We build automation for sheet-metal shops. Customers with a flatbed laser want a swing-arm vacuum loader that feeds the bed and also clears it after the cut; we expect to sell 60 a year.

1. Load sheets up to 3000 x 1500 mm, 1 to 20 mm thick, up to 500 kg. Only the top sheet of an oily stack may come up.
2. Lift cut parts and skeleton off together, up to 500 kg. Loose parts of 600 x 600 mm and more must not drop; smaller ones stay tabbed.
3. Stack and bed lie side by side, centres 4000 mm apart, long sides parallel. Sheets arrive square to the bed, within 5 mm.
4. Slat tips are 950 mm above the floor, the stack's top 850 to 1100 mm. Loads pass over guards 1150 mm high.
5. Slats run along the short side at 91.5 mm pitch, the bed's middle halfway between two. Gaps are open 80 mm deep and at both ends. Beyond 850 mm from the long centreline, the frame lies at least 150 mm below the tips.
6. Load a sheet in 40 s; ten sheets an hour, two shifts.
7. The standing part fits 1300 x 1200 mm of floor and stays under 3200 mm. Total mass is at most 2600 kg.
8. Supply: 400 V three-phase, 32 A, at most 8.5 kW; air at 6 bar.
9. Grip at least twice the sheet's weight. No single leak may drop a sheet, and it must stay up five minutes without power or air.
10. Cutting dust everywhere; electrics to IP54. The stop circuit has two channels.
11. A middle-priced machine: customers compare prices, but also count stoppages.
12. Our shop welds, paints, turns, mills, saws, folds and cuts plate. Suppliers offer castings, forgings, extrusions, mouldings, grinding, large-part milling, and all usual drives and pneumatics.

# The design

**What hangs on the arm**

A full steel sheet weighs 35 kg per millimetre of thickness, so 500 kg is reached at 14 mm; 20 mm plate has to be smaller. The tool that holds it must also clear the bed, and I estimate it at 700 kg. That puts 1.2 t, or 11.8 kN, at the arm's end.

With a 2600 mm arm, centres 4000 mm apart need asin(2000/2600) = 50° each way. I allow 60° to the buffers; limit sensors stop the arm at 57°, which covers 4300 mm. The lift travels 700 mm and takes the cups' lips from 730 to 1430 mm above the floor.

**Keeping the sheet square**

A tool fixed to the arm would turn the sheet by 100° between stack and bed. A servo at the arm's end could turn it back, but adds a motor, gearbox and brake where weight costs most. I use a link rod as long as the arm, 490 mm beside it, so arm and rod form a parallelogram and the heading needs no drive. At 50° the rod's lever is still 490 × cos 50° = 315 mm, so 0.1 mm of play moves the sheet's end, 1500 mm away, by 0.5 mm. Right- and left-hand threads let the rod be turned to set the heading. The tool hangs from a sealed slewing ring of 400 mm, whose bore passes the hoses and cables.

**Clearing the bed**

Cups cannot hold a cut skeleton, so something must go under it. The gaps between slats are the way in. One fork from one side would need tines about 1.7 m long. Two opposed forks need 0.92 m beyond their beams, and at equal load per length the long tine would sag some ten times as much. I take two forks of 31 tines at the slats' pitch, each travelling 820 mm.

A tine is 35 x 35 x 2 tube. Half the load over 31 tines is 79 N each, about 610 mm from the beam: 48 N m on 2580 mm³ gives 19 MPa, with about 1 mm of sag. The tips are ramps to slide under the sheet. The tines run through notched combs, which hold the load back as they withdraw. Tine tops lie 30 mm under the cups' lips, so a 20 mm sheet on them stays 10 mm clear.

One 1 kW servo drives both forks through a 50:1 worm gearbox and two chain loops, one fork on the upper run and the other on the lower. It gives 3.2 × 50 × 0.66 / 0.0386 = 2.7 kN. Dragging tines from under 500 kg at a friction of 0.3 takes 1.5 kN.

**Grip and peeling**

Twelve flat cups of 160 mm hang on 25 mm spring plungers. At 0.6 bar of vacuum each holds about 1.09 kN. They are split into two circuits, each with its ejector, check valve and 2 l reservoir, and every cup has a valve that shuts when it leaks. Three bellows cups on a hinged bar lift the end of a thin sheet by about 90 mm to break the oil film. Two cylinders pull with 2 kN at 87 mm, or 170 N m. The bar swings on hangers so that it follows the curling sheet.

**Arm and hinge**

The arm is a welded box 450 deep and 240 wide, with 6 mm sides and 10 mm flanges. Under 11.8 kN it bends about 1 mm; at half the depth it would be about five times that. The moment at the hinge is 11.8 × 2.6 plus the arm's own, about 35 kN m. Two taper roller bearings 407 mm apart take it on an 80 mm pin, which bends at about 90 MPa. The pin is 42CrMo4, with ground seats.

A gear ring at the hinge would magnify tooth play: 0.1 mm at 150 mm radius is 1.7 mm at the tool. A ball screw pushing the arm works at levers of 340 and 500 mm at the two stations, so the same play costs 0.8 mm at most. At the shortest lever, 265 mm at one end of the swing, the 1.8 kW servo gives 5.7 × 5 × 0.85 × 2π / 0.020 = 7.6 kN, or 2.0 kN m. That brings the loaded arm to speed in about 1.5 s.

**Lift and column**

Carriage, arm, tool and sheet come to 17.6 kN. A counterweight would add over a tonne and leave no room in the column for its diaphragms. A single screw puts everything on one nut. I use two 16B roller chains, each with its own anchor bolts and a breaking load of 60 kN, so one alone still holds 3.4 times the load. The 5.5 kW braked servo gives 35 × 40 × 0.73 / 0.053 = 19 kN through a worm gearbox. The worm wastes a quarter of the power, which matters little at ten sheets an hour.

Eight size 45 blocks guide the carriage. About 38 kN m over 475 mm puts 20 kN on each with the arm straight ahead. Swung out 60°, the row that lies against a shoulder may carry the side load alone, some 45 kN a block, against 147 kN static. The column is 450 x 400 with 10 mm walls, and a web between the chains' two runs closes its section. Twelve M24 anchors on an 890 mm square hold it; the most loaded sees about 12 kN.

**Making it**

Sixty a year does not pay for patterns for pieces this long, so the structure is cut plate and sawn tube in S235, with S355 for the tines and at the heavy joints. Welding moves everything, so the seats for rails, blocks, hinge bearings and slewing ring are finished afterwards. Column and arm need a large floor-type mill, which we buy in. The fork blocks are shimmed instead, and the carriers bolt to the fork beams through wide holes. The covers of arm and hinge are 2 mm sheet. Motors, gearboxes, guides, cups and electrics are bought.

**Cables, assembly, service**

A cable chain takes lines from the cabinet to the carriage. Those for arm and tool enter the arm by a window at its root and run inside it; the tool's drop through the slewing ring. Lift motor cables go up inside the column.

The column is anchored and set plumb first, then rails, lift drive, carriage and chains. The arm slides between the lugs and its pin drops in from above; a collar is aligned on the pin, screwed and dowelled. The pedestal is bolted under the arm, actuator and link are fitted, and the frame is bolted under the pedestal; cups, forks and cabinet follow. A 170 mm hand hole reaches the chain take-up, and screwed covers open the arm.

**Check against the brief**

1. Sheet size and 500 kg: met, with 1790 mm between the open tines and a peak lift of 26 kN against 17.6. Single-sheet pick-up: to be tested on oily stacks. The peel bar pulls with only 170/0.21 = 0.8 kN, so it lifts the end of a full 14 mm sheet by under 1 mm; if the next one sticks, cylinders and bellows cups must grow.
2. Unloading: met for 600 mm parts. The flat tops of opposed tines leave 271 mm open in the middle, so a part needs 542 mm to be safe anywhere. This is the price of two short forks.
3. Distance: met, up to 4300 mm. The 5 mm accuracy: to be tested.
4. Heights: met. Raised fully, the tool's lowest points, its corner probes, are 1307 mm up, over guards of 1150. Lowered onto the bed, the open forks reach 1875 mm from its middle below that height, so the buyer must say where the guards stand.
5. Bed: met. Each tine has about 28 mm to the slat's centre plane on either side. With a 1 mm sheet and the plungers pressed right home, the corner probes clear the bed's frame by only 3 mm. The tines would then lie 9 mm too deep for the gaps, so over the bed plungers and cup lips together may give by 16 mm at most, also when a sheet is set down.
6. Time: about 28 s from above the stack to release on the bed, by sum of moves, and 2 × 820/200 = 8 s more for the forks of point 9, 36 s in all; to be tested. In mid-swing the lever reaches 636 mm, and the motor's 3000 rpm then allows 18°/s, not 20. Ten sheets an hour leave 360 s each: met. The life of chains, screw and welds in two shifts isn't shown and has to be worked out.
7. Space: met, 1170 x 1030 mm and 2.9 m high. Mass: estimated at 2100 to 2350 kg, to be weighed.
8. Power: met. The lift draws 17.6 × 0.092 / 0.73 = 2.2 kW at steady speed; 1.8 and 1 kW for the other motors and 0.24 kW at 24 V make it 5.2 of 8.5 kW, and the three axes need not run together. Ejectors and cylinders work at 6 bar.
9. Grip: met for full-length sheets 1500 wide, as twelve flat cups hold 13 kN against 4.9. At 20 mm thick and 1060 wide only four reach, with 4.4 kN, so the others must first be slid inward on their bars. A 500 kg plate 20 mm thick and 1500 wide is only 2120 mm long; laid flush with a full sheet's end at the peel bar, its middle 1500 − 1060 = 440 mm off centre, it is reached by nine flat cups, which hold 9.8 kN, twice its weight with nothing to spare, and by the bellows cups; how they share the load is to be tested. Laid centrally, it is reached by only six, and the margin is missed. The stack therefore needs a stop at the peel bar's end, just outside the tool, for such plates to lie against. That is 1500 mm from the stack's middle and far outside the floor of point 7, so the buyer has to say whether a post may stand there or what under the stack can carry the stop; its foot and height are then to be worked out. Until then the margin counts as missed for these plates. A leaking cup: met, its valve shuts and eight still hold 8.7 kN; a short plate laid centrally keeps five with 5.4 kN, too little if shared unevenly, so it needs the stop here too. A burst hose: on a full-length sheet the other circuit's six cups hold 6.5 kN, a margin of only 1.3, and less where they share the load unevenly, to be tested; on the short thick plate only three cups may be left, with 3.3 kN, or none if it lies centrally, so there it is missed by the cups alone. The controller therefore closes the forks under every sheet once it hangs 100 mm above the stack, and opens them only once it lies on the slats, so that the tines catch it. Closing takes 820/200 = 4 s; until then a burst hose can still drop a short thick plate up to 100 mm, back onto the stack, and for that time the point stays missed, until a non-return valve at each cup, with its own release, is worked out. A full sheet of 14 mm would fall 16 mm onto tines that sag 1 mm under it, a blow of up to 1 + √(1 + 2 × 16 / 1) = 6.7 times its weight, or about 130 MPa in the tines; the carriers' joints feel the blow too, and their M10 screws must first be worked out for it. That needs a test at full load, and with thin sheets, which sag. Five minutes without supply: to be tested.
10. Two-channel stop: met, as the relay drops both the contactor and the drives' torque. IP54: to be tested. Dust: guide blocks have wipers, but ball screw and fork chains lie open and greased, and need covers.
11. Price: not costed, to be done before release. Stoppages: to be counted in a long run.
12. Shop: met, with the large milling and the grinding bought in.

Two weak spots remain. There is no fall catch: a broken drive shaft or gearbox would let the carriage down, so the cell must keep people out from under it. They must still go there to change cups, so a steel prop is first set, from beside the arm, between base plate and raised carriage, which is then lowered 50 mm onto it. The prop is a tube of 60 x 60 x 4, 1760 mm long; 17.6 kN puts 21 MPa on its 855 mm². Its foot stands in a welded seat, and two screws keep it on the column's side until it is needed. A catch on the lift rails has to be worked out all the same. And at 20°/s the loaded arm carries about 540 J, while a swing buffer takes 400 J. The brake must remove the rest in the 3° between limit sensor and buffer, which needs a test at full load. At the servo's 2.0 kN m it takes up only 2000 × 0.052 = 105 J there and leaves 435 J, and it may fail, so each buffer must take all 540 J alone, and that is missed. Larger pads and anvils are not enough, as the buffer on the actuator's side has no room to give: at 62.7° the link rod is only 490 × cos 62.7° = 225 mm from the pivot and meets the slewing ring. By then the buffer, 190 mm from the hinge, is pressed in by 9 mm of its 40, and has taken far less than its 400 J. Place, stroke and angle of the stops have to be worked out anew, together with the link.

The model below has none of the new swing stops, the stop at the stack, the rail catch, the cups' non-return valves and the dust covers, and all hold up its release.

design.py (build123d, millimetres) builds the pieces and their assembly, and ends with product, the parts list, where each made piece names the folder of its shop programs. Its other words: bodies: what moves as one, the first standing still; joins: how the copies of a body hold; joints: a tree, each at 0 in the pose drawn; stops: copies that meet at the end of a range; loops: pins that close a linkage; couples: gears, screws, belts and cables; cables: drawn only; order: each copy with the way it comes from, and how far; show: about six seconds of the product at work; stands: false if it is held, hung or bolted down; mounted: what a wall, door or bench holds; slings: cloth or cord fast to two bodies; carries: the load of its use; yearly: how many are made in a year; spec: the ratings, loads, sizes and flows of such a product; drives: what moves each axis; tools: tool points with their payload. Part 1 of 6:

FILE: design.py
"""Servo swing-arm sheet loader with vacuum cups and two unloading forks, 500 kg, for 3000 x 1500 sheets."""

from functools import cache
from math import acos, atan2, cos, degrees, hypot, pi, radians, sin, tan

from build123d import *


def ring(diameter, count, start=0, centre=(0, 0)):
    """Places on a bolt circle."""
    turns = [radians(start + 360 * k / count) for k in range(count)]
    return [(centre[0] + diameter / 2 * cos(a), centre[1] + diameter / 2 * sin(a)) for a in turns]


def grid(xs, ys):
    return [(x, y) for x in xs for y in ys]


def both(size, centre=0):
    return (centre - size, centre + size)


def row(first, pitch, count):
    return [first + pitch * k for k in range(count)]


def swung(point, angle):
    """The point, turned about the origin."""
    return tuple(Vector(point).rotate(Axis.Z, angle))[:2]


def pitch_radius(pitch, teeth):
    return pitch / 2 / sin(pi / teeth)


# ISO metric threads: coarse pitch, and medium clearance hole (ISO 273)
PITCH = {4: 0.7, 5: 0.8, 6: 1, 8: 1.25, 10: 1.5, 12: 1.75, 16: 2, 20: 2.5, 24: 3}
CLEAR = {4: 4.5, 5: 5.5, 6: 6.6, 8: 9, 10: 11, 12: 13.5, 16: 17.5, 20: 22, 24: 26}

KEY_FIT, SHAFT_FIT, HUB_PLAY = 0.04, 0.02, 0.03  # interference of a keyseat P9 and of a shaft m6, and play of a hub H8 on a shaft h6
CLINCH_HOLE, EARTH_HOLE, SWITCH_HOLE = {4: 5.4, 5: 6.4}, 6, 22.5  # for self-clinching nuts, studs M6, and 22 mm switches (IEC 60947-5-1)

LIFT_DOWN, LIFT_UP = 450, 250
SWING, SWING_LIMIT = -2, 60
FORK_TRAVEL = 820
PEEL_STROKE, PLUNGE = 50, 25

# Screws in tapped holes are set with threadlocker; open bearings, chains and the ball screw are greased.

# Base and column
BASE_SIDE, BASE_T, BASE_TOP, FLOOR_T, ANCHOR_AT = 1030, 20, 35, 10, 445
ANCHORS = grid(both(ANCHOR_AT), both(ANCHOR_AT) + both(130)) + grid(both(130), both(ANCHOR_AT))
ANCHOR_LONG, JACK_LONG = 80, 80
JACKS = grid(both(ANCHOR_AT), both(300)) + grid(both(300), both(ANCHOR_AT))
COL_X, COL_Y, COL_TOP, COL_T = 225, 200, 2890, 10  # half depth, half width, top of the walls, wall
COL_IN, COL_BACK = COL_Y - COL_T, COL_T - COL_X
GUSSET_W, GUSSET_H, GUSSET_T = 255, 525, 15
SILL_Z = 820
DIAPHRAGM_Z = (550, 1090, 1500, 1800, 2100, 2400)
WEB_T, WEB_HALF, WEB_TOP = 6, 100, 2600  # closes the column's section behind the chains
LID_SCREWS, OIL_HOLE, OIL_HOLE_D = grid((-180, 0, 180), both(COL_Y - COL_T / 2)), (0, 0), 20
HAND_HOLE, HAND_HOLE_D = (-45, 1365), 170
COLUMN_CABLE_WAY, MOTOR_CABLE_WAY, CABLE_WAY_D = (-160, 130), (40, 2260), 60
HOME_SENSOR = (190, 1970)
AIR_UNIT, AIR_UNIT_SCREWS, AIR_RISER = (60, 700), grid(both(45), (-28,)), 200  # y and z on the column's back, and y of the hose behind the cabinet
PROP_W, PROP_LONG, PROP_FOOT, PROP_SCREWS, PROP_SEAT = 60, 1760, BASE_TOP + 25, grid((100,), (460, 1660)), (280, 0)  # kept on the column's side, used on its seat under the lower lug

# Lift guides: size 45 profile rails
RAIL_SEAT, SEAT_DEEP, RAIL_BAR_W, RAIL_BAR_T, RAIL_BAR_FOOT, RAIL_PAD_W, RAIL_PAD_T = 145, 5, 120, 20, DIAPHRAGM_Z[0], 70, 10
RAIL_Y, RAIL_BAR_FACE = COL_IN - RAIL_BAR_W / 2, RAIL_SEAT + SEAT_DEEP - RAIL_PAD_T
RAIL_BAR_BACK = RAIL_BAR_FACE - RAIL_BAR_T
RAIL_45 = dict(w=45, h=38, top=60, wide=86, long=140, holes=60, screw=12, tap=10, sink=(20, 17))
LUG_T, LUG_LOW, LUG_HIGH = 25, 1595, 2090
BLOCK_Z = [z for middle in (LUG_LOW + 13, LUG_HIGH - 7) for z in both(RAIL_45["long"] / 2 + 2, middle)]  # two blocks on each rail behind each lug
RAIL_FOOT, RAIL_HEAD = BLOCK_Z[0] - RAIL_45["long"] / 2 - LIFT_DOWN, BLOCK_Z[-1] + RAIL_45["long"] / 2 + LIFT_UP
RAIL_SCREWS, RAIL_PAD_LONG, SEAT_PLAY = row(47, 105, 14), 728, 0.1
STOP_H, STOP_HOLES = 40, both(32)
STOP_Z = (RAIL_FOOT - STOP_H / 2, RAIL_HEAD + STOP_H / 2)

# Lift drive: axes as (x, z); two roller chains ISO 606 16B-1
DRIVE_AXIS, FRONT_IDLER, REAR_IDLER, TAKE_UP = (-90, 2745), (75, 2700), (-90, 2560), (75, 1220)
CHAIN_16B = dict(pitch=25.4, roller=15.9, inside=17, wide=34, high=21)
DRIVE_TEETH, IDLER_TEETH, CHAIN_Y, SPROCKET_HALF = 13, 19, 33, 50
DRIVE_R, IDLER_R = pitch_radius(CHAIN_16B["pitch"], DRIVE_TEETH), pitch_radius(CHAIN_16B["pitch"], IDLER_TEETH)
CHAIN_X = FRONT_IDLER[0] + IDLER_R
SHAFT_D, JOURNAL_D, SHAFT_START, AXLE_D = 60, 45, -219, 45
SPROCKET_KEY, GEAR_KEY, GEAR_KEY_Y = (18, 11, 7, 90), (14, 9, 5.5, 90), 292  # DIN 6885 A: width, height, depth in the shaft, length
TAKE_UP_SCREWS = both(100)
CAP_HOLES, AXLE_CAP_HOLES = ring(125, 8, 22.5), ring(72, 4, 45)
LIFT_BOX = dict(a=130, half=148, wide=185, flange=165, worm=60, hub=65, circle=215, screws=8, screw=12, ratio=40)
LIFT_SERVO = dict(side=180, long=275, gearhead=0, pilot=114.3, circle=200, screw=12, plate=18, shaft=35, out=75, key=(10, 3))

# Carriage
HINGE_X = 380
CARRIAGE_X, CARRIAGE_T, CARRIAGE_Y, CARRIAGE_LOW, CARRIAGE_HIGH = RAIL_SEAT + RAIL_45["top"], 25, 180, 1480, 2230
CARRIAGE_FACE, CARRIAGE_BACK = CARRIAGE_X + CARRIAGE_T, CARRIAGE_X - SEAT_DEEP
CARRIAGE_LAND = (RAIL_45["wide"] / 2 - RAIL_Y, RAIL_Y - RAIL_45["wide"] / 2 - 1)  # one row of blocks lies against it, the other lines itself up
BLOCK_SCREWS = [(y + a, z + b) for y, z in grid(both(RAIL_Y), BLOCK_Z) for a, b in grid(both(RAIL_45["holes"] / 2), both(RAIL_45["holes"] / 2))]
RIB_T, RIB_W = 12, 60
CHAIN_ANCHOR_Z, CHAIN_ANCHOR_T, CHAIN_ANCHOR_HALF = (1800, 2180), 25, 60  # for the return ends and the hoisting ends
CHAIN_BOLT = dict(d=16, tail=28, neck=55, pin=75)  # counted from the seat of its nut
BRACKET_T, BRACKET_LOW, BRACKET_HIGH, WEB_X = 20, 1605, 1765, 290
TRUNNION, LINK_Y, LINK_Z, ACTUATOR_Z = (340, 635), 490, 1579.5, 1695
SADDLE, SADDLE_SCREWS, SADDLE_EYE = (315, 520), both(20), 16  # clamp of the swing motor's cables
COVER_Y, COVER_NOSE, COVER_CUT, COVER_LOW, COVER_TOP = 185, 610, 105, 2100, 2195
COVER_POSTS = grid((HINGE_X + 110,), both(70))
COLLAR_D, COLLAR_T, COLLAR_SCREWS, COLLAR_DOWELS, COLLAR_HOLE = 190, 25, ring(150, 6, 30), ring(150, 2, 60), 14.5
COLLAR_TOP = LUG_HIGH + LUG_T + COLLAR_T
KEEPER_SCREWS, KEEPER_PIN = grid(both(25), (0,)), (-75, 0)
CARRIAGE_EARTH = (265, 200)
PLEATS, PLEAT_DEPTH = 22, 22

# Ends of the swing: two buffers under the arm meet anvils on the lower lug, and a sensor over the arm trips 3 degrees before each
STOP_R, STOP_PAD, STOP_PAD_T, STOP_RIB_HALF, SWING_BUFFER_D, SWING_BUFFER_H, SWING_BUFFER_Z = 190, 80, 20, 30, 80, 40, 1582
ANVIL_FACE = STOP_RIB_HALF + STOP_PAD_T + SWING_BUFFER_H
LIMIT_SENSORS, LIMIT_SENSOR_NOSE, LIMIT_SENSOR_LONG = grid((-42,), both(145)), 2067, 70

# Cable chain and cabinet
DRAG_Y, DRAG_W, DRAG_H, DRAG_R, DRAG_BEND_Z = 285, 90, 45, 112, 1165
DRAG_FRONT = CARRIAGE_FACE - 6 - DRAG_H / 2
DRAG_REAR = DRAG_FRONT - 2 * DRAG_R
DRAG_TOP, DRAG_FIXED_LOW, DRAG_FIXED_HIGH = 1830, 1420, 1995
DRAG_SCREWS, DUCT_SCREWS = grid(both(30, DRAG_Y), (1812,)), grid(both(11, DRAG_REAR), (1982,))
# What runs in the chain: place across it, depth under the first layer, and diameter
LANES = {"fork power": (-32, 0, 9), "fork encoder": (-20, 0, 8), "fieldbus": (-8, 0, 8), "air": (6, 0, 12), "swing power": (20, 0, 10), "swing encoder": (32, 0, 8),
         "tool earth": (-30, 12, 5), "arm earth": (-20, 12, 5), "carriage earth": (-8, 12, 5), "limit 1": (20, 12, 4), "limit 2": (30, 12, 4)}
CAB_FRONT, CAB_REAR, CAB_NEAR, CAB_FAR, CAB_LOW, CAB_HIGH, CAB_T = -255, -610, -255, 365, 800, 2030, 2
CAB_MID, CAB_RIM, CAB_LIP = (CAB_NEAR + CAB_FAR) / 2, CAB_REAR + CAB_T, 50
HANGER_Z = (925, 1885)
CAB_SCREWS = grid((-180, 232), HANGER_Z)
DOOR_NEAR, DOOR_FAR, DOOR_LOW, DOOR_HIGH, DOOR_X, DOOR_OPEN = CAB_NEAR + 30, CAB_FAR - 30, CAB_LOW + 30, CAB_HIGH - 30, CAB_RIM - 13, 150
DOOR_AXIS, DOOR_HINGE_Z, LOCKS = (DOOR_X - 4, DOOR_NEAR - 6), (1000, 1830), grid((DOOR_FAR - 50,), (1050, 1700))
FIXED_LEAF_SCREWS, DOOR_LEAF_SCREWS = grid((-13,), both(21)), grid((33,), both(21))  # from the hinge's middle
SCREEN, FAN, MODE_SWITCH, PANEL_SCREWS = (-485, 1790), (-425, 1060), (-485, 1400), grid(both(80), both(80))
DUCT_LOW, DUCT_TOP, DUCT_END, DUCT_TIES = 1965, 2030, 8, (-170, -70)
DUCT_Z, DUCT_WINDOW = DUCT_TOP - 18, (*both(42, DRAG_Y), DUCT_LOW + 20, DUCT_TOP - 8)
CAB_CABLE_WAY, COLUMN_CABLES = (130, 1960), ((12, 13), (-2, 8), (-14, 5))  # place and diameter of what goes up the column
INLETS = grid((-400,), (130, 210, 290))  # mains, the guards of the cell, the laser
SHELL_EARTH, DOOR_EARTH, PANEL_EARTH = (-470, 950), (-130, 1000), (130, 980)
PANEL_X, PANEL_T = CAB_FRONT - CAB_T - 15, 3
KNOB_OFFSET, STOP_BUTTON, RESET_BUTTON, ALARM, EXIT_FILTER = 28, (210, 1480), (120, 1480), (50, 1480), (CAB_MID, 1850)  # in the door
# Units on the mounting panel: y, z, width, height, depth
MODULES = {"Lift drive": (-110, 1660, 130, 260, 200), "Swing drive": (40, 1660, 90, 180, 180), "Fork drive": (160, 1660, 60, 160, 170),
           "Controller": (-80, 1360, 190, 100, 85), "Safety relay": (90, 1360, 45, 100, 115), "Power supply": (200, 1360, 65, 125, 115),
           "Isolator": (130, 1120, 75, 90, 80), "Contactor": (30, 1120, 55, 85, 95), "Lift breaker": (-160, 1120, 54, 85, 75), "Swing breaker": (-100, 1120, 54, 85, 75),
           "Fork breaker": (-40, 1120, 54, 85, 75), "Supply breaker": (230, 1120, 54, 85, 75)}
MAIN_HANDLE = (MODULES["Isolator"][0] + KNOB_OFFSET, MODULES["Isolator"][1])

# Arm: x from the hinge
ARM_R, ARM_Y, ARM_T, ARM_LOW, ARM_HIGH, ARM_ROOT = 2600, 120, 6, 1630, 2080, 165
ARM_IN, FLANGE_T, DECK_Z = ARM_Y - ARM_T, 10, 2053
ARM_DIAPHRAGMS, ARM_CABLE_Z, NECK_WAY, NECK_WINDOW = (ARM_ROOT, 830, 1500, 2180), 1850, (122, 1932), (52, 100)
DIAPHRAGM_SLOT, ARM_EARTH, EYE_HOLES = (280, 120), (65, 2000), ((2095, 1850), (2195, 1900))
HUB_D, HUB_LOW, HUB_LONG, HUB_SEAT, PIN_D, PIN_HEAD = 180, 1625, 460, 41, 80, 100  # taper roller bearings 32016
HEAD_Y, HEAD_T, HEAD_BACK, HEAD_BROW, HEAD_NOSE, HEAD_HEEL = 200, 2, 2210, 2645, 2810, 2365
TIP_LOW, HEAD_LOW, HEAD_KNEE, HEAD_TOP, HEAD_IN, RIM_T = 1605, 1608, 1690, 2157, HEAD_Y - HEAD_T, 5
ARM_COVERS = ((175, 570), (572, 1940), (1942, 2205))
COVER_SCREWS = [grid([a + 25 + (b - a - 50) * k / (n - 1) for k in range(n)], both(88)) for (a, b), n in zip(ARM_COVERS, (2, 4, 2))]
HEAD_LID_SCREWS = grid((HEAD_BACK + 20, 2425, HEAD_BROW - 25), both(180)) + grid((HEAD_BACK + 20, HEAD_BROW - 25), (0,))
HEAD_SCREWS, HEAD_SCREW_Z, NOSE_SCREWS = (-150, -50, 50, 150), 1618, grid(both(75), (1668,))
CLEVIS, CLEVIS_T, CLEVIS_GAP = (2130, 197), 12, 21
SLEW_D, SLEW_BORE, SLEW_H, SLEW_SEAT, SLEW_OUTER, SLEW_INNER = 400, 200, 55, 2, ring(350, 12), ring(245, 8, 22.5)  # each ring lies in a milled seat
SLEW_LOW = TIP_LOW + SLEW_SEAT - SLEW_H
TANKS, TANK_FOOT, TANK_SCREWS = grid((2295,), both(56)), 6, grid(both(64), (0,))
AIR_BLOCK_X, AIR_BLOCK_Z, AIR_BLOCK_SCREWS = 2510, (1950, 1860), both(54)

# Swing actuator: x from its trunnion toward the arm
CASE_BACK, CASE_FRONT, CASE_NEAR, CASE_FAR, CASE_HALF, CASE_WALL, CASE_FLOOR = 60, 140, -65, 205, 65, 14, 22
CASE_SCREWS = grid((CASE_NEAR + 9, CASE_FAR - 9), both(CASE_HALF - 9)) + grid((70,), both(CASE_HALF - 7))
CASE_COVER_SCREWS = grid(both(24), both(45))
BELT_CENTRES, PULLEY_D, PULLEY_X, PULLEY_W = 128, 70, 78, 36  # HTD 8M, 28 teeth, belt 480
HOUSING_HOLES, NUT_HOLES = ring(96, 4, 45), ring(78, 6, 30)
SCREW_LEAD, SCREW_END, NUT_X, NUT_FLANGE, NUT_HOUSING = 20, 1470, 840, 14, 100
SWING_SERVO = dict(side=110, long=200, gearhead=55, ratio=5, pilot=95, circle=130, screw=8, plate=12, shaft=19, out=58, key=(6, 2.5))
EYE_LONG, TUBE_CAP_T = 60, 10
ROD_END_LONG, ROD_END_PITCH, PLUG_AT, PLUG_STUD, PLUG_COLLAR = 77, 1.5, 95, 48, 45

# Tool: x and y from the pivot
FRAME_TOP, FRAME_W, FRAME_H = 1380, 60, 100
LONG_Y, CROSS_X, SIDE_Y = 370, 655, 920
SIDE_IN, SIDE_OUT = both(FRAME_W / 2, SIDE_Y)
FRAME_Z = FRAME_TOP - FRAME_H / 2
PEDESTAL_T, PEDESTAL_D, PEDESTAL_SCREWS = 20, 194, grid(both(265), both(LONG_Y))
PIVOT_WAY, PIVOT_CABLES = 150, list(zip(ring(84, 8, 22.5), (12, 9, 8, 8, 6, 6, 12, 5)))  # places and diameters of what passes the pivot
FLANGE_TOP, TOOL_EARTH = SLEW_LOW + SLEW_SEAT, (40, -150)
PEDESTAL_H = FLANGE_TOP - FRAME_TOP - 2 * PEDESTAL_T
COMB_LOW, COMB_TOP, COMB_HALF, COMB_T, STRIP_T = 1115, 1225, 1430, 4, 6
STRIP_TOP, STRIP_IN = COMB_TOP + STRIP_T, 850
CLIP_X, CLIP_LANES, CLIP_SCREW_Y, CLIP_H = both(720) + both(935), row(STRIP_IN + 6, 10, 3), 886, 13  # hold the hoses down where the carriers pass
PROBE, BUFFERS, BUFFER_Z = (1475, 975), both(1052), 1195
SENSOR_HOLES = both(32)
CORNER_T = 10

# Forks: near is the one toward -y
TINE, TINE_TIP, TINE_RAMP, TINE_LOW = 35, SIDE_IN + 5, 30, COMB_LOW
TINES = row(-1372.5, 91.5, 31)
BEAM_OUT, BEAM_HALF, BEAM_LOW = 1875, 1433, TINE_LOW + TINE
BEAM_IN, BEAM_TOP = BEAM_OUT - FRAME_W, BEAM_LOW + FRAME_H
NEAR_X, FAR_X = 895, 785
CARRIER_W, CARRIER_H, CARRIER_WALL, CARRIER_START, CARRIER_CAP_T, END_PLATE_T = 50, 80, 6, 400, 12, 10
CARRIER_FLANGE_T, CARRIER_SCREWS, CARRIER_HOLE, FOOT_T = 15, grid(both(55), (1285, 1330)), 13, 5
CARRIER_END = BEAM_IN - END_PLATE_T - CARRIER_FLANGE_T
RAIL_25 = dict(w=23, h=22, top=40, wide=48, long=84, holes=35, screw=6, tap=6, sink=(11, 9))
SHIM_T, GRINDING_STOCK = 1, 0.5
FORK_SEAT = FRAME_TOP - SHIM_T - RAIL_25["top"]
CARRIER_TOP = FORK_SEAT + GRINDING_STOCK
CARRIER_LOW = CARRIER_TOP - CARRIER_H
FORK_BLOCKS, FORK_RAIL_START, FORK_RAIL_LONG = (562, 880), 520, 1250
FORK_RAIL_SCREWS = row(25, 60, 21)
FORK_STOP_Y, FORK_STOP_HOLES = 500, both(8)
DOG_T, DOG_TIP, DOG_SCREWS = 25, 694, (1282, 1318)
DOG_Y = CARRIER_START - CARRIER_CAP_T - DOG_T / 2
FORK_SENSOR_Y = (DOG_Y, DOG_Y - FORK_TRAVEL)  # where the far fork's dog stands, open and closed

# Fork drive: two roller chains ISO 606 08B-1, of 186 links
FORK_AXIS_Y, FORK_AXIS_Z, FORK_CHAIN_X, FORK_TEETH = 530, 1320, 715, 19
CHAIN_08B = dict(pitch=12.7, roller=8.5, inside=7.8, wide=14.5, high=12)
FORK_R = pitch_radius(CHAIN_08B["pitch"], FORK_TEETH)
TAB_H, TAB_T, TAB_HOLES = 8.9, 1.6, grid(both(12.7), both(6.35))  # attachment link K2 of ISO 606
IDLER_PLATE_T, IDLER_BOLT_Y, IDLER_TRAVEL, IDLER_PLATE_END, TENSION_LUG_Y = 20, (-630, -690), 25, -745, -775  # take-up of each chain
FORK_BOX = dict(a=63, half=72, wide=104, flange=86, worm=32, hub=40, circle=95, screws=4, screw=8, ratio=50)
FORK_SERVO = dict(side=80, long=150, gearhead=0, pilot=70, circle=90, screw=6, plate=10, shaft=19, out=35, key=(6, 2.5))
COUPLING_X, COUPLING_HOLES, FORK_SHAFT_D, FORK_SHAFT_END = 165, ring(76, 4, 45), 25, 742
FORK_KEY, FORK_KEYS = (8, 7, 4, 32), (190, 722)  # DIN 6885 A
UNIT_HOLES, PAD_T = both(49.5), 12  # flanged bearing unit FYTB 25

# Cups and peel bar
BAR, BAR_Z, INNER_BAR_Z, PEEL_BAR_Z = 50, 1350, 1320, 1295
REAR_BAR_X, FRONT_BAR_X, INNER_BAR_X, PEEL_BAR_X = -1235, 1010, 435, 1410
STUB_NEAR, STUB_FAR, STAND_T = 220, 95, 10
STAND_Y = SIDE_IN + (COMB_T + STAND_T) / 2  # the stands bear straight on the inner combs
CUP_OFFSET, CUP_LIP, CLAMP_T, CLAMP_W = 65, TINE_LOW + TINE + 30, 6, 45  # a sheet of 20 on the tines stays 10 under the lips
CUP_Y, PEEL_CUP_Y = (-650, 0, 650), (-620, 0, 620)
# Clamps: x and z of the bar, y on it, and the side on which the cup hangs
CLAMPS = ([(REAR_BAR_X, BAR_Z, y, -1) for y in CUP_Y] + [(FRONT_BAR_X, BAR_Z, y, 1) for y in CUP_Y]
          + [(s * INNER_BAR_X, INNER_BAR_Z, y, s * way) for s in (-1, 1) for y, way in ((-578, -1), (-60, 1), (455, -1))])
STEM_TOP, SHORT_STEM_TOP, FLOW_VALVE_H = 1353, 1334, 27
PEEL_Y, PEEL_PIVOT, HANGER_PIN, CYLINDER_PIN = 335, (1200, 1315), (PEEL_BAR_X, 1355), (1062, 1390)
CYLINDER_LONG, CYLINDER_TILT = 242 + 2 * PEEL_STROKE, 5  # ISO 15552, bore 50, with eye MP4 and rod clevis: pin to pin with the rod out
ROD_PIN = ring(2 * CYLINDER_LONG, 1, CYLINDER_TILT, CYLINDER_PIN)[0]
PEEL_ARM_T, PEEL_GAP, PEEL_SPACER, HANGER_T, LEVER_GAP, LEVER_T, PEEL_PIN_D, BUSH_D = 6, 32.6, 8.5, 8, 16, 15, 16, 20
EYE_W, EYE_PIN_D = 32, 12

PX, NX, PY, NY, UP, DOWN = (1, 0, 0), (-1, 0, 0), (0, 1, 0), (0, -1, 0), (0, 0, 1), (0, 0, -1)
ORIGIN, CUT = [(0, 0, 0)], Mode.SUBTRACT


def aim(point, axis=UP, x=None):
    """A place at the point, its z along the axis."""
    return Plane(point, x_dir=x or (PY if axis[0] else PX), z_dir=axis).location


def flat(z, x=0, y=0, turn=0):
    return Location((x, y, z), (0, 0, turn))


def side(y, x=0, z=0, way=1):
    """For a plate drawn in x and z, with its underside at y. It grows toward -y, or with way = -1, turned round, toward +y."""
    return aim((x, y, z), (0, -way, 0), (way, 0, 0))


def front(x, y=0, z=0, way=1):
    """For a plate drawn in y and z, with its underside at x. It grows toward +x, or with way = -1, turned round, toward -x."""
    return aim((x, y, z), (way, 0, 0), (0, way, 0))


ARM = flat(0, HINGE_X, 0, SWING)
TOOL = Location((ARM * Location((ARM_R, 0, 0))).position)
LINK = flat(LINK_Z, HINGE_X, LINK_Y, SWING)
REACH = (ARM * Location(CLEVIS)).position - Vector(TRUNNION)
ACTUATOR, ACTUATOR_LONG = flat(ACTUATOR_Z, *TRUNNION, degrees(atan2(REACH.Y, REACH.X))), REACH.length
PUSH_TUBE_X = NUT_X + NUT_FLANGE + NUT_HOUSING
PUSH_TUBE_LONG = ACTUATOR_LONG - PUSH_TUBE_X - EYE_LONG - TUBE_CAP_T
LINK_TUBE_LONG = ARM_R - 2 * (PLUG_AT + PLUG_COLLAR)


# Features that many pieces share

def holes(d, places):
    with Locations(*places):
        Circle(d / 2, mode=CUT)


def box(x0, x1, y0, y1, mode=Mode.ADD, r=0):
    with Locations(((x0 + x1) / 2, (y0 + y1) / 2)):
        RectangleRounded(abs(x1 - x0), abs(y1 - y0), r, mode=mode) if r else Rectangle(abs(x1 - x0), abs(y1 - y0), mode=mode)


def outline(*corners, mode=Mode.ADD):
    area = sum(a[0] * b[1] - b[0] * a[1] for a, b in zip(corners, corners[1:] + corners[:1]))
    Polygon(*(corners if area > 0 else corners[::-1]), align=None, mode=mode)


def disc(d, centre=(0, 0)):
    with Locations(centre):
        Circle(d / 2)


def block(x0, x1, y0, y1, z0, z1, mode=Mode.ADD):
    with Locations((min(x0, x1), min(y0, y1), min(z0, z1))):
        Box(abs(x1 - x0), abs(y1 - y0), abs(z1 - z0), align=Align.MIN, mode=mode)


def boss(d, length, places=ORIGIN, along=UP, mode=Mode.ADD):
    with Locations(*[aim(p, along) for p in places]):
        Cylinder(d / 2, length, align=(Align.CENTER, Align.CENTER, Align.MIN), mode=mode)


def bore(d, depth, places=ORIGIN, along=UP):
    boss(d, depth, places, along, CUT)


def level(places, z):
    return [(x, y, z) for x, y in places]


def keyway(d, width, depth, z0, z1):
    """A hub's keyway, toward +x."""
    block(0, d / 2 + depth, -width / 2, width / 2, z0, z1, CUT)


def tube_section(w, h, wall):
    """EN 10219 hollow section, outside corners twice the wall."""
    RectangleRounded(w, h, 2 * wall)
    RectangleRounded(w - 2 * wall, h - 2 * wall, wall, mode=CUT)


def steps(sizes, lead=1, inside=False):
    """The (radius, z) line of turned steps, each (diameter, z at its end), from z = 0, with a chamfer on every edge that stands out."""
    line, z, way = [], 0, -1 if inside else 1
    for k, (d, end) in enumerate(sizes):
        before = way * (d - sizes[k - 1][0]) > 2 * lead if k else True
        after = way * (d - sizes[k + 1][0]) > 2 * lead if k + 1 < len(sizes) else True
        line += [(d / 2 - way * lead, z), (d / 2, z + lead)] if before else [(d / 2, z)]
        line += [(d / 2, end - lead), (d / 2 - way * lead, end)] if after else [(d / 2, end)]
        z = end
    return line


def turned_section(outside, inside=(), lead=1):
    outline(*steps(outside, lead), *(steps(inside, lead, True)[::-1] if inside else [(0, outside[-1][1]), (0, 0)]))


def fold_line(corners, radius):
    """The middle line of a bent strip: for each corner the start, middle and end of its arc, and the angle (to the left is positive)."""
    arcs = []
    for a, b, c in zip(corners, corners[1:], corners[2:]):
        u, v = (Vector(b) - Vector(a)).normalized(), (Vector(c) - Vector(b)).normalized()
        angle = atan2(u.cross(v).Z, u.dot(v))
        run = radius * tan(abs(angle) / 2)
        arcs.append((Vector(b) - u * run, Vector(b) + (v - u).normalized() * (hypot(run, radius) - radius), Vector(b) + v * run, degrees(angle)))
    return arcs


def fold_section(corners, thick, radius):
    """The section of a strip that is bent at the corners of its middle line, with this inside radius."""
    arcs, sides = fold_line(corners, radius + thick / 2), []
    left = [Vector(a[1] - b[1], b[0] - a[0]).normalized() for a, b in zip(corners, corners[1:])]
    for off in both(thick / 2):
        last, edges = Vector(corners[0]) + left[0] * off, []
        for (start, middle, end, _), u, v in zip(arcs, left, left[1:]):
            edges += [Edge.make_line(last, start + u * off), Edge.make_three_point_arc(start + u * off, middle + (u + v).normalized() * off, end + v * off)]
            last = end + v * off
        sides.append(edges + [Edge.make_line(last, Vector(corners[-1]) + left[-1] * off)])
    ends = [Edge.make_line(sides[0][k] @ t, sides[1][k] @ t) for k, t in ((0, 0), (-1, 1))]
    return Face(Wire(sides[0] + sides[1] + ends))


def loop_runs(wheels, out=0):
    """The straight runs of a chain round wheels (x, y, radius), anticlockwise; a wheel outside the loop has a negative radius."""
    runs = []
    for (x0, y0, r0), (x1, y1, r1) in zip(wheels, wheels[1:] + wheels[:1]):
        a = atan2(y1 - y0, x1 - x0) - acos((r0 - r1) / hypot(x1 - x0, y1 - y0))
        runs.append((Vector(x0 + (r0 + out) * cos(a), y0 + (r0 + out) * sin(a)), Vector(x1 + (r1 + out) * cos(a), y1 + (r1 + out) * sin(a))))
    return runs


def loop_band(wheels, high):
    wires = []
    for out in (high / 2, -high / 2):
        runs = loop_runs(wheels, out)
        wires.append(Wire([edge for (a, b), (c, _) in zip(runs, runs[1:] + runs[:1]) for edge in (Edge.make_line(a, b), Edge.make_tangent_arc(b, b - a, c))]))
    return Face(wires[0], wires[1:])


# Column

@cache
def make_floor_plate():
    """The jack screws stand on it to set the column plumb."""
    with BuildPart() as part:
        with BuildSketch():
            RectangleRounded(BASE_SIDE, BASE_SIDE, 10)
            holes(25, ANCHORS)
            RectangleRounded(2 * ANCHOR_AT - 150, 2 * ANCHOR_AT - 150, 40, mode=CUT)
        extrude(amount=FLOOR_T)
    return part.part


@cache
def make_base_plate():
    with BuildPart() as part:
        with BuildSketch():
            RectangleRounded(BASE_SIDE, BASE_SIDE, 10)
            holes(25, ANCHORS)
            holes(16, JACKS)
            holes(150, [(0, 0)])  # for the grout
        extrude(amount=BASE_T)
    return part.part


@cache
def make_gusset():
    with BuildPart() as part:
        with BuildSketch():
            outline((0, 0), (GUSSET_W, 0), (GUSSET_W, 15), (55, GUSSET_H), (0, GUSSET_H))
            holes(110, [(108, 130)])
        extrude(amount=GUSSET_T)
    return part.part


def column_wall():
    box(-COL_X, COL_X, BASE_TOP, COL_TOP)
    holes(AXLE_D + 0.3, [FRONT_IDLER, REAR_IDLER])


def lid_taps():
    bore(5, 14, [(x, COL_TOP, COL_T / 2) for x, y in LID_SCREWS if y > 0], NY)


@cache
def make_column_cap_side():
    with BuildPart() as part:
        with BuildSketch():
            column_wall()
            holes(76, [DRIVE_AXIS])  # its rim shuts the bearing in its cap
            holes(10, [(DRIVE_AXIS[0] + x, DRIVE_AXIS[1] + z) for x, z in CAP_HOLES])
            holes(8, [(a + x, b + z) for a, b in (FRONT_IDLER, REAR_IDLER) for x, z in AXLE_CAP_HOLES])
            holes(HAND_HOLE_D, [HAND_HOLE])
            holes(14, grid((145,), (1150, 1750)))
            holes(12, PROP_SCREWS)
        extrude(amount=COL_T)
        lid_taps()
    return part.part


@cache
def make_column_drive_side():
    with BuildPart() as part:
        with BuildSketch():
            column_wall()
            holes(70, [DRIVE_AXIS])
            holes(CLEAR[12], ring(LIFT_BOX["circle"], LIFT_BOX["screws"], 22.5, DRIVE_AXIS))
            holes(CABLE_WAY_D, [MOTOR_CABLE_WAY])
            holes(4, grid(HOME_SENSOR[:1], [HOME_SENSOR[1] + z for z in SENSOR_HOLES]))
        extrude(amount=COL_T)
        lid_taps()
    return part.part


@cache
def make_column_back():
    with BuildPart() as part:
        with BuildSketch():
            box(-COL_IN, COL_IN, BASE_TOP, COL_TOP)
            holes(CABLE_WAY_D, [CAB_CABLE_WAY])
            holes(6, [(AIR_UNIT[0] + y, AIR_UNIT[1] + z) for y, z in AIR_UNIT_SCREWS])
        extrude(amount=COL_T)
    return part.part


@cache
def make_column_front():
    with BuildPart() as part:
        with BuildSketch():
            box(-COL_IN, COL_IN, 0, GUSSET_H)
        extrude(amount=COL_T)
    return part.part


@cache
def make_column_diaphragm():
    """With a window for the chains' return; the second from below takes the take-up screws"""
    with BuildPart() as part:
        with BuildSketch():
            box(COL_BACK, RAIL_BAR_BACK, -COL_IN, COL_IN)
            box(RAIL_BAR_BACK - WEB_T, RAIL_BAR_BACK, *both(WEB_HALF + 0.5), CUT)
            box(-60, 40, *both(CHAIN_ANCHOR_HALF), CUT, 10)
            holes(CLEAR[16], grid(TAKE_UP[:1], TAKE_UP_SCREWS))
            holes(CABLE_WAY_D, [COLUMN_CABLE_WAY])
        extrude(amount=COL_T)
    return part.part


@cache
def make_column_web():
    """Ties the rail bars together, so that the column is a closed box; the take-up sprocket stands in its window"""
    with BuildPart() as part:
        with BuildSketch():
            box(-WEB_HALF, WEB_HALF, SILL_Z, WEB_TOP)
            box(*both(CHAIN_ANCHOR_HALF), *both(110, TAKE_UP[1]), CUT, 15)
        extrude(amount=WEB_T)
    return part.part


@cache
def make_rail_bar():
    """Carries the pads of a lift rail, and takes its screws"""
    with BuildPart() as part:
        with BuildSketch():
            Rectangle(RAIL_BAR_W, RAIL_BAR_T)
        extrude(amount=COL_TOP - RAIL_BAR_FOOT)
        bore(12, RAIL_BAR_T, [(0, RAIL_BAR_T / 2, RAIL_FOOT + z - RAIL_BAR_FOOT) for z in RAIL_SCREWS], NY)
        bore(10, RAIL_BAR_T, [(x, RAIL_BAR_T / 2, z - RAIL_BAR_FOOT) for x, z in grid(STOP_HOLES, STOP_Z)], NY)
    return part.part


@cache
def make_rail_pad():
    """Two lie end to end under each rail. The seat is milled on the welded column, and its walls take the side load of the swung arm"""
    with BuildPart() as part:
        with BuildSketch():
            Rectangle(RAIL_PAD_W, RAIL_PAD_T)
            box(*both((RAIL_45["w"] + SEAT_PLAY) / 2), RAIL_PAD_T / 2 - SEAT_DEEP, RAIL_PAD_T / 2, CUT)
        extrude(amount=RAIL_PAD_LONG)
        bore(CLEAR[12], RAIL_PAD_T, [(0, RAIL_PAD_T / 2, z) for z in RAIL_SCREWS if z < RAIL_PAD_LONG], NY)
    return part.part


@cache
def make_sill():
    with BuildPart() as part:
        with BuildSketch():
            box(RAIL_SEAT + 40, COL_X, -COL_IN, COL_IN)
        extrude(amount=COL_T)
    return part.part


@cache
def make_column_lid():
    with BuildPart() as part:
        with BuildSketch():
            box(-COL_X, COL_X + 3, *both(COL_Y + 3), r=3)
            holes(CLEAR[5], LID_SCREWS)
            holes(OIL_HOLE_D, [OIL_HOLE])
        extrude(amount=4)
    return part.part


@cache
def make_prop():
    """Stands under the raised carriage while someone works below it"""
    with BuildPart() as part:
        with BuildSketch():
            tube_section(PROP_W, PROP_W, 4)
        extrude(amount=PROP_LONG)
        bore(CLEAR[12], PROP_W, [(0, PROP_W / 2, z - PROP_FOOT) for _, z in PROP_SCREWS], NY)
    return part.part


@cache
def make_prop_seat():
    """Keeps the prop's foot from slipping"""
    with BuildPart() as part:
        with BuildSketch():
            Rectangle(PROP_W + 30, PROP_W + 30)
            Rectangle(PROP_W + 2, PROP_W + 2, mode=CUT)
        extrude(amount=10)
    return part.part


@cache
def make_cabinet_hanger():
    with BuildPart() as part:
        with BuildSketch():
            Rectangle(50, 30)
        extrude(amount=-2 * CAB_NEAR)
        bore(8, 30, [(0, 15, y - CAB_NEAR) for y, z in CAB_SCREWS if z == HANGER_Z[0]], NY)
        bore(14, 50, [(-25, 0, AIR_RISER - CAB_NEAR)], PX)  # leads the air hose
    return part.part


# Lift drive

def keyseats(d, key, places):
    width, _, depth, length = key
    with BuildSketch(*[Plane(aim((d / 2 - depth, 0, z), PX, UP)) for z in places]) as seats:
        SlotOverall(length, width - KEY_FIT)
    extrude(seats.sketch, amount=depth + 1, dir=PX, mode=CUT)


DRIVE_SHAFT = dict(outside=[(JOURNAL_D + SHAFT_FIT, 19), (54, 25), (SHAFT_D, COL_Y - SHAFT_START), (JOURNAL_D, COL_Y + LIFT_BOX["wide"] - SHAFT_START)])
IDLER_AXLE = dict(outside=[(AXLE_D - 0.05, 2 * COL_Y)])
TAKE_UP_AXLE = dict(outside=[(AXLE_D + SHAFT_FIT, 250)])
CAP_T = 24
BEARING_CAP = dict(outside=[(150, CAP_T)], inside=[(85, 19.2), (72, CAP_T)])  # seat of a bearing 6209


@cache
def make_drive_shaft():
    with BuildPart() as part:
        with BuildSketch(Plane.XZ):
            turned_section(**DRIVE_SHAFT)
        revolve(axis=Axis.Z)
        keyseats(SHAFT_D, SPROCKET_KEY, [-SHAFT_START])
        keyseats(JOURNAL_D, GEAR_KEY, [GEAR_KEY_Y - SHAFT_START])
    return part.part


@cache
def make_bearing_cap():
    """It lines itself up with the gearbox before its screws are tightened."""
    with BuildPart() as part:
        with BuildSketch(Plane.XZ):
            turned_section(**BEARING_CAP)
        revolve(axis=Axis.Z)
        bore(CLEAR[10], CAP_T, level(CAP_HOLES, 0))
    return part.part


@cache
def make_idler_axle():
    with BuildPart() as part:
        with BuildSketch(Plane.XZ):
            turned_section(**IDLER_AXLE)
        revolve(axis=Axis.Z)
        bore(12, 30)
    return part.part


@cache
def make_axle_cap():
    with BuildPart() as part:
        with BuildSketch():
            Circle(50)
            holes(CLEAR[8], AXLE_CAP_HOLES)
            holes(CLEAR[12], [(0, 0)])
        extrude(amount=8)
    return part.part


@cache
def make_axle_spacer():
    with BuildPart() as part:
        with BuildSketch():
            Circle(AXLE_D / 2 + 4.5)
            Circle(AXLE_D / 2 + 0.5, mode=CUT)
        extrude(amount=COL_IN - SPROCKET_HALF - 1.5)
    return part.part


@cache
def make_take_up_axle():
    """Two screws pull it down against the chains"""
    with BuildPart() as part:
        with BuildSketch(Plane.XZ):
            turned_section(**TAKE_UP_AXLE)
        revolve(axis=Axis.Z)
        bore(16, 2 * AXLE_D, [(0, AXLE_D, 125 + z) for z in TAKE_UP_SCREWS], NY)
    return part.part


# Cabinet

CAB_INSET = CAB_T / 2
CABINET_FOLD = [(CAB_RIM + CAB_INSET, CAB_NEAR + CAB_LIP), (CAB_RIM + CAB_INSET, CAB_NEAR + CAB_INSET), (CAB_FRONT - CAB_INSET, CAB_NEAR + CAB_INSET),
                (CAB_FRONT - CAB_INSET, CAB_FAR - CAB_INSET), (CAB_RIM + CAB_INSET, CAB_FAR - CAB_INSET), (CAB_RIM + CAB_INSET, CAB_FAR - CAB_LIP)]
DOOR_FOLD = [(CAB_RIM - 1, DOOR_NEAR + CAB_INSET), (DOOR_X + CAB_INSET, DOOR_NEAR + CAB_INSET), (DOOR_X + CAB_INSET, DOOR_FAR - CAB_INSET), (CAB_RIM - 1, DOOR_FAR - CAB_INSET)]
FIXED_HINGE_SCREWS, DOOR_HINGE_SCREWS = ([(DOOR_AXIS[1] + a, z + b) for z in DOOR_HINGE_Z for a, b in leaf] for leaf in (FIXED_LEAF_SCREWS, DOOR_LEAF_SCREWS))
DUCT_HALF = DRAG_W / 2 + CAB_INSET
DUCT_FOLD = [(DUCT_HALF, DUCT_LOW), (DUCT_HALF, DUCT_TOP - CAB_INSET), (-DUCT_HALF, DUCT_TOP - CAB_INSET), (-DUCT_HALF, DUCT_LOW)]


@cache
def make_cabinet_shell():
    low = CAB_LOW + CAB_T
    with BuildPart() as part:
        extrude(fold_section(CABINET_FOLD, CAB_T, CAB_T), amount=CAB_HIGH - CAB_T - low, dir=UP)
        bore(CLEAR[8], CAB_T, [(CAB_FRONT, y, z - low) for y, z in CAB_SCREWS], NX)
        bore(CABLE_WAY_D, CAB_T, [(CAB_FRONT, CAB_CABLE_WAY[0], CAB_CABLE_WAY[1] - low)], NX)
        block(CAB_FRONT, CAB_FRONT - CAB_T, *DUCT_WINDOW[:2], *[z - low for z in DUCT_WINDOW[2:]], CUT)
        for (x, z), y, way in ((SCREEN, CAB_FAR, NY), (FAN, CAB_NEAR, PY)):
            block(*both(70, x), *both(CAB_T, y), *both(70, z - low), CUT)
            bore(CLINCH_HOLE[4], CAB_T, [(x + a, y, z + b - low) for a, b in PANEL_SCREWS], way)
        bore(SWITCH_HOLE, CAB_T, [(MODE_SWITCH[0], CAB_FAR, MODE_SWITCH[1] - low)], NY)
        bore(CLINCH_HOLE[5], CAB_T, [(CAB_RIM, y, z - low) for y, z in FIXED_HINGE_SCREWS], PX)
        bore(EARTH_HOLE, CAB_T, [(SHELL_EARTH[0], CAB_FAR, SHELL_EARTH[1] - low)], NY)
    return part.part


@cache
def make_cabinet_roof():
    with BuildPart() as part:
        with BuildSketch():
            box(CAB_RIM, CAB_FRONT, CAB_NEAR, CAB_FAR, r=2 * CAB_T)
        extrude(amount=CAB_T)
    return part.part


@cache
def make_cabinet_floor():
    with BuildPart() as part:
        with BuildSketch():
            box(CAB_RIM, CAB_FRONT, CAB_NEAR, CAB_FAR, r=2 * CAB_T)
            holes(25.5, INLETS)
        extrude(amount=CAB_T)
    return part.part


@cache
def make_cabinet_rail():
    """Carries the gasket's seat across the top and the bottom of the opening"""
    with BuildPart() as part:
        with BuildSketch():
            box(*both(CAB_FAR - CAB_MID - CAB_LIP), 0, CAB_LIP - CAB_T)
        extrude(amount=CAB_T)
    return part.part


@cache
def make_cabinet_door():
    def on_door(places):
        return [(DOOR_X, y, z - DOOR_LOW) for y, z in places]

    with BuildPart() as part:
        extrude(fold_section(DOOR_FOLD, CAB_T, CAB_T), amount=DOOR_HIGH - DOOR_LOW, dir=UP)
        bore(SWITCH_HOLE, CAB_T, on_door([STOP_BUTTON, RESET_BUTTON, ALARM, MAIN_HANDLE, *LOCKS]), PX)
        bore(CLINCH_HOLE[5], CAB_T, on_door(DOOR_HINGE_SCREWS), PX)
        bore(EARTH_HOLE, CAB_T, on_door([DOOR_EARTH]), PX)
        block(*both(CAB_T, DOOR_X), *both(70, EXIT_FILTER[0]), *both(70, EXIT_FILTER[1] - DOOR_LOW), CUT)
        bore(CLINCH_HOLE[4], CAB_T, on_door([(EXIT_FILTER[0] + y, EXIT_FILTER[1] + z) for y, z in PANEL_SCREWS]), PX)
    return part.part


def module_screws(name):
    y, z, _, high, _ = MODULES[name]
    return grid((y,), both(high / 2 + 8, z))


MODULE_SCREWS = [place for name in MODULES for place in module_screws(name)]


@cache
def make_mounting_panel():
    with BuildPart() as part:
        with BuildSketch():
            box(CAB_NEAR + CAB_LIP + 5, CAB_FAR - CAB_LIP - 5, HANGER_Z[0] - 25, HANGER_Z[1] + 25, r=5)
            holes(CLEAR[8], CAB_SCREWS)
            holes(CLINCH_HOLE[5], MODULE_SCREWS)
            holes(EARTH_HOLE, [PANEL_EARTH])
        extrude(amount=PANEL_T)
    return part.part


@cache
def make_duct():
    with BuildPart() as part:
        extrude(fold_section(DUCT_FOLD, CAB_T, CAB_T), amount=DUCT_END - CAB_FRONT, dir=UP)
        bore(CLEAR[5], CAB_T, [(DRAG_W / 2, z, x - CAB_FRONT) for x, z in DUCT_SCREWS], PX)
        bore(CLEAR[5], CAB_T, [(0, DUCT_TOP, x - CAB_FRONT) for x in DUCT_TIES], NY)
    return part.part


@cache
def make_duct_end():
    with BuildPart() as part:
        with BuildSketch():
            box(*both(DUCT_HALF + CAB_INSET), DUCT_LOW, DUCT_TOP, r=2 * CAB_T)
        extrude(amount=CAB_T)
    return part.part


# Carriage

CARRIAGE_CLAMP_HOLES = grid(both(20), (1540, 1720, 1950))  # hold it while its seats are milled


@cache
def make_carriage_plate():
    """The blocks' seats are milled on the welded carriage; the window shows the nuts of the hoisting chains"""
    with BuildPart() as part:
        with BuildSketch():
            box(-CARRIAGE_Y, CARRIAGE_Y, CARRIAGE_LOW, CARRIAGE_HIGH)
            box(*both(CHAIN_ANCHOR_HALF), LUG_HIGH + LUG_T + 15, CHAIN_ANCHOR_Z[1] - 5, CUT, 15)
            holes(CLEAR[10], BLOCK_SCREWS)
            holes(CLEAR[6], CARRIAGE_CLAMP_HOLES)
        extrude(amount=CARRIAGE_FACE - CARRIAGE_BACK)
        for land, edge in zip(CARRIAGE_LAND, both(CARRIAGE_Y)):
            block(land, edge, CARRIAGE_LOW, CARRIAGE_HIGH, 0, SEAT_DEEP, CUT)
    return part.part


LUG_BACK = CARRIAGE_FACE - HINGE_X
LUG_CLAMP_HOLES = grid((-60, 50), both(72))  # hold the lug while it is bored
EAR_BACK, EAR_END = ANVIL_FACE + STOP_PAD_T, STOP_R + STOP_PAD / 2
LUG_EAR = [swung(corner, SWING_LIMIT) for corner in ((125, EAR_BACK), (EAR_END, EAR_BACK), (EAR_END, EAR_BACK + 35))]  # carries an anvil


@cache
def make_lower_lug():
    with BuildPart() as part:
        with BuildSketch():
            half = [(105, 60), *LUG_EAR, (LUG_BACK, CARRIAGE_Y)]
            outline(*[(x, -y) for x, y in half[::-1]], *half)
            holes(PIN_D, [(0, 0)])
            holes(CLEAR[6], LUG_CLAMP_HOLES)
        extrude(amount=LUG_T)
    return part.part


@cache
def make_upper_lug():
    with BuildPart() as part:
        with BuildSketch():
            outline((LUG_BACK, -175), (60, -175), (140, -95), (140, 95), (60, 175), (LUG_BACK, 175))
            holes(PIN_HEAD + 5, [(0, 0)])
            holes(8, [(x - HINGE_X, y) for x, y in COVER_POSTS])
            holes(12, COLLAR_SCREWS + LIMIT_SENSORS)
            holes(16, COLLAR_DOWELS)
        extrude(amount=LUG_T)
    return part.part


@cache
def make_stop_anvil():
    with BuildPart() as part:
        with BuildSketch():
            box(*both(STOP_PAD / 2, STOP_R), LUG_LOW + LUG_T - STOP_PAD, LUG_LOW + LUG_T)
        extrude(amount=STOP_PAD_T)
    return part.part


@cache
def make_carriage_rib():
    with BuildPart() as part:
        with BuildSketch():
            box(0, RIB_W, LUG_LOW + LUG_T, LUG_HIGH)
        extrude(amount=RIB_T)
    return part.part


@cache
def make_lug_gusset():
    with BuildPart() as part:
        with BuildSketch():
            outline((0, 0), (0, -100), (15, -100), (85, -15), (85, 0))
        extrude(amount=RIB_T)
    return part.part


@cache
def make_chain_anchor():
    """Each chain has its own bolt in it"""
    with BuildPart() as part:
        with BuildSketch():
            box(RAIL_BAR_BACK + 4, CARRIAGE_BACK, *both(CHAIN_ANCHOR_HALF))
            holes(CLEAR[CHAIN_BOLT["d"]], grid((CHAIN_X,), both(CHAIN_Y)))
        extrude(amount=CHAIN_ANCHOR_T)
    return part.part


@cache
def make_bracket_top():
    with BuildPart() as part:
        with BuildSketch():
            outline((CARRIAGE_FACE, RAIL_Y + RIB_T / 2), (320, RAIL_Y + RIB_T / 2), (330, 300), (TRUNNION[0] + 42, TRUNNION[1]), (TRUNNION[0] - 42, TRUNNION[1]), (CARRIAGE_FACE, 400))
            disc(84, TRUNNION)
            holes(20, [TRUNNION])
            holes(5, [(SADDLE[0] + x, SADDLE[1]) for x in SADDLE_SCREWS])
            holes(6, [CARRIAGE_EARTH])
        extrude(amount=BRACKET_T)
    return part.part


@cache
def make_bracket_bottom():
    with BuildPart() as part:
        with BuildSketch():
            outline((CARRIAGE_FACE, CARRIAGE_Y), (HINGE_X + LUG_EAR[-1][0], LUG_EAR[-1][1]), (HINGE_X + 40, LINK_Y - 20), (HINGE_X + 40, LINK_Y + 20), (TRUNNION[0] + 42, TRUNNION[1]), (TRUNNION[0] - 42, TRUNNION[1]), (CARRIAGE_FACE, 400))
            disc(84, TRUNNION)
            holes(20, [TRUNNION])
            holes(20, [(HINGE_X, LINK_Y)])  # M20
        extrude(amount=BRACKET_T)
    return part.part


@cache
def make_bracket_web():
    with BuildPart() as part:
        with BuildSketch():
            box(RAIL_Y + RIB_T / 2, 540, BRACKET_LOW + BRACKET_T, BRACKET_HIGH)
            box(400, 500, *both(40, ACTUATOR_Z), CUT, 15)
            holes(22, grid((RAIL_Y + RAIL_45["holes"] / 2,), both(RAIL_45["holes"] / 2, BLOCK_Z[1])))  # let two block screws through
        extrude(amount=10)
    return part.part


@cache
def make_chain_holder():
    with BuildPart() as part:
        with BuildSketch():
            box(*both(DRAG_W / 2, DRAG_Y), BRACKET_LOW - 10, DRAG_TOP, r=5)
            holes(CLEAR[5], DRAG_SCREWS)
        extrude(amount=6)
    return part.part


HINGE_PIN_LOW = LUG_LOW - 22

HINGE_PIN = dict(outside=[(PIN_D, 23), (76, 29), (PIN_D - 0.02, HUB_LOW + HUB_LONG - 12 - HINGE_PIN_LOW), (PIN_HEAD - 0.04, COLLAR_TOP - HINGE_PIN_LOW)])  # M80 x 2 for a lock nut KM 16
HINGE_SPACER = dict(outside=[(100, 17)], inside=[(PIN_D + 0.2, 17)])
HINGE_COLLAR = dict(outside=[(COLLAR_D, COLLAR_T)], inside=[(PIN_HEAD, COLLAR_T)])


@cache
def make_hinge_pin():
    with BuildPart() as part:
        with BuildSketch(Plane.XZ):
            turned_section(**HINGE_PIN)
        revolve(axis=Axis.Z)
        bore(10, 22, level(KEEPER_SCREWS, HINGE_PIN["outside"][-1][1]), DOWN)
    return part.part


@cache
def make_hinge_collar():
    """The hinge pin's upper seat. It lines itself up on the pin, is screwed down, and is then reamed with the lug for two dowels"""
    with BuildPart() as part:
        with BuildSketch(Plane.XZ):
            turned_section(**HINGE_COLLAR)
        revolve(axis=Axis.Z)
        bore(COLLAR_HOLE, COLLAR_T, level(COLLAR_SCREWS, 0))
        bore(16, COLLAR_T, level(COLLAR_DOWELS, 0))
        bore(10, COLLAR_T, level([KEEPER_PIN], 0))
    return part.part


@cache
def make_hinge_spacer():
    """Carries the lower cone, and is the track of the lower seal"""
    with BuildPart() as part:
        with BuildSketch(Plane.XZ):
            turned_section(**HINGE_SPACER)
        revolve(axis=Axis.Z)
    return part.part


@cache
def make_pin_keeper():
    """Keeps the hinge pin from turning"""
    with BuildPart() as part:
        with BuildSketch():
            box(-COLLAR_D / 2, 45, -20, 20, r=5)
            holes(CLEAR[10], KEEPER_SCREWS + [KEEPER_PIN])
        extrude(amount=8)
    return part.part


def hinge_cover_corners(inset):
    y, nose, cut = COVER_Y - inset, COVER_NOSE - inset, COVER_CUT - inset * 0.6
    return [(CARRIAGE_FACE + 1, -y), (nose - cut, -y), (nose, cut - y), (nose, y - cut), (nose - cut, y), (CARRIAGE_FACE + 1, y)]


@cache
def make_hinge_skirt():
    with BuildPart() as part:
        extrude(fold_section(hinge_cover_corners(1), 2, 2), amount=COVER_TOP - COVER_LOW, dir=UP)
    return part.part


@cache
def make_hinge_lid():
    with BuildPart() as part:
        with BuildSketch():
            outline(*hinge_cover_corners(0))
            holes(CLEAR[8], COVER_POSTS)
        extrude(amount=2)
    return part.part


# Arm

ARM_HUB = dict(outside=[(HUB_D, HUB_LONG)], inside=[(124.93, HUB_SEAT), (114, HUB_LONG - HUB_SEAT), (124.93, HUB_LONG)])  # seats P7 of bearings 32016


@cache
def make_arm_hub():
    """Takes the hinge bearings, whose seats are finished on the welded arm."""
    with BuildPart() as part:
        with BuildSketch(Plane.XZ):
            turned_section(**ARM_HUB)
        revolve(axis=Axis.Z)
    return part.part
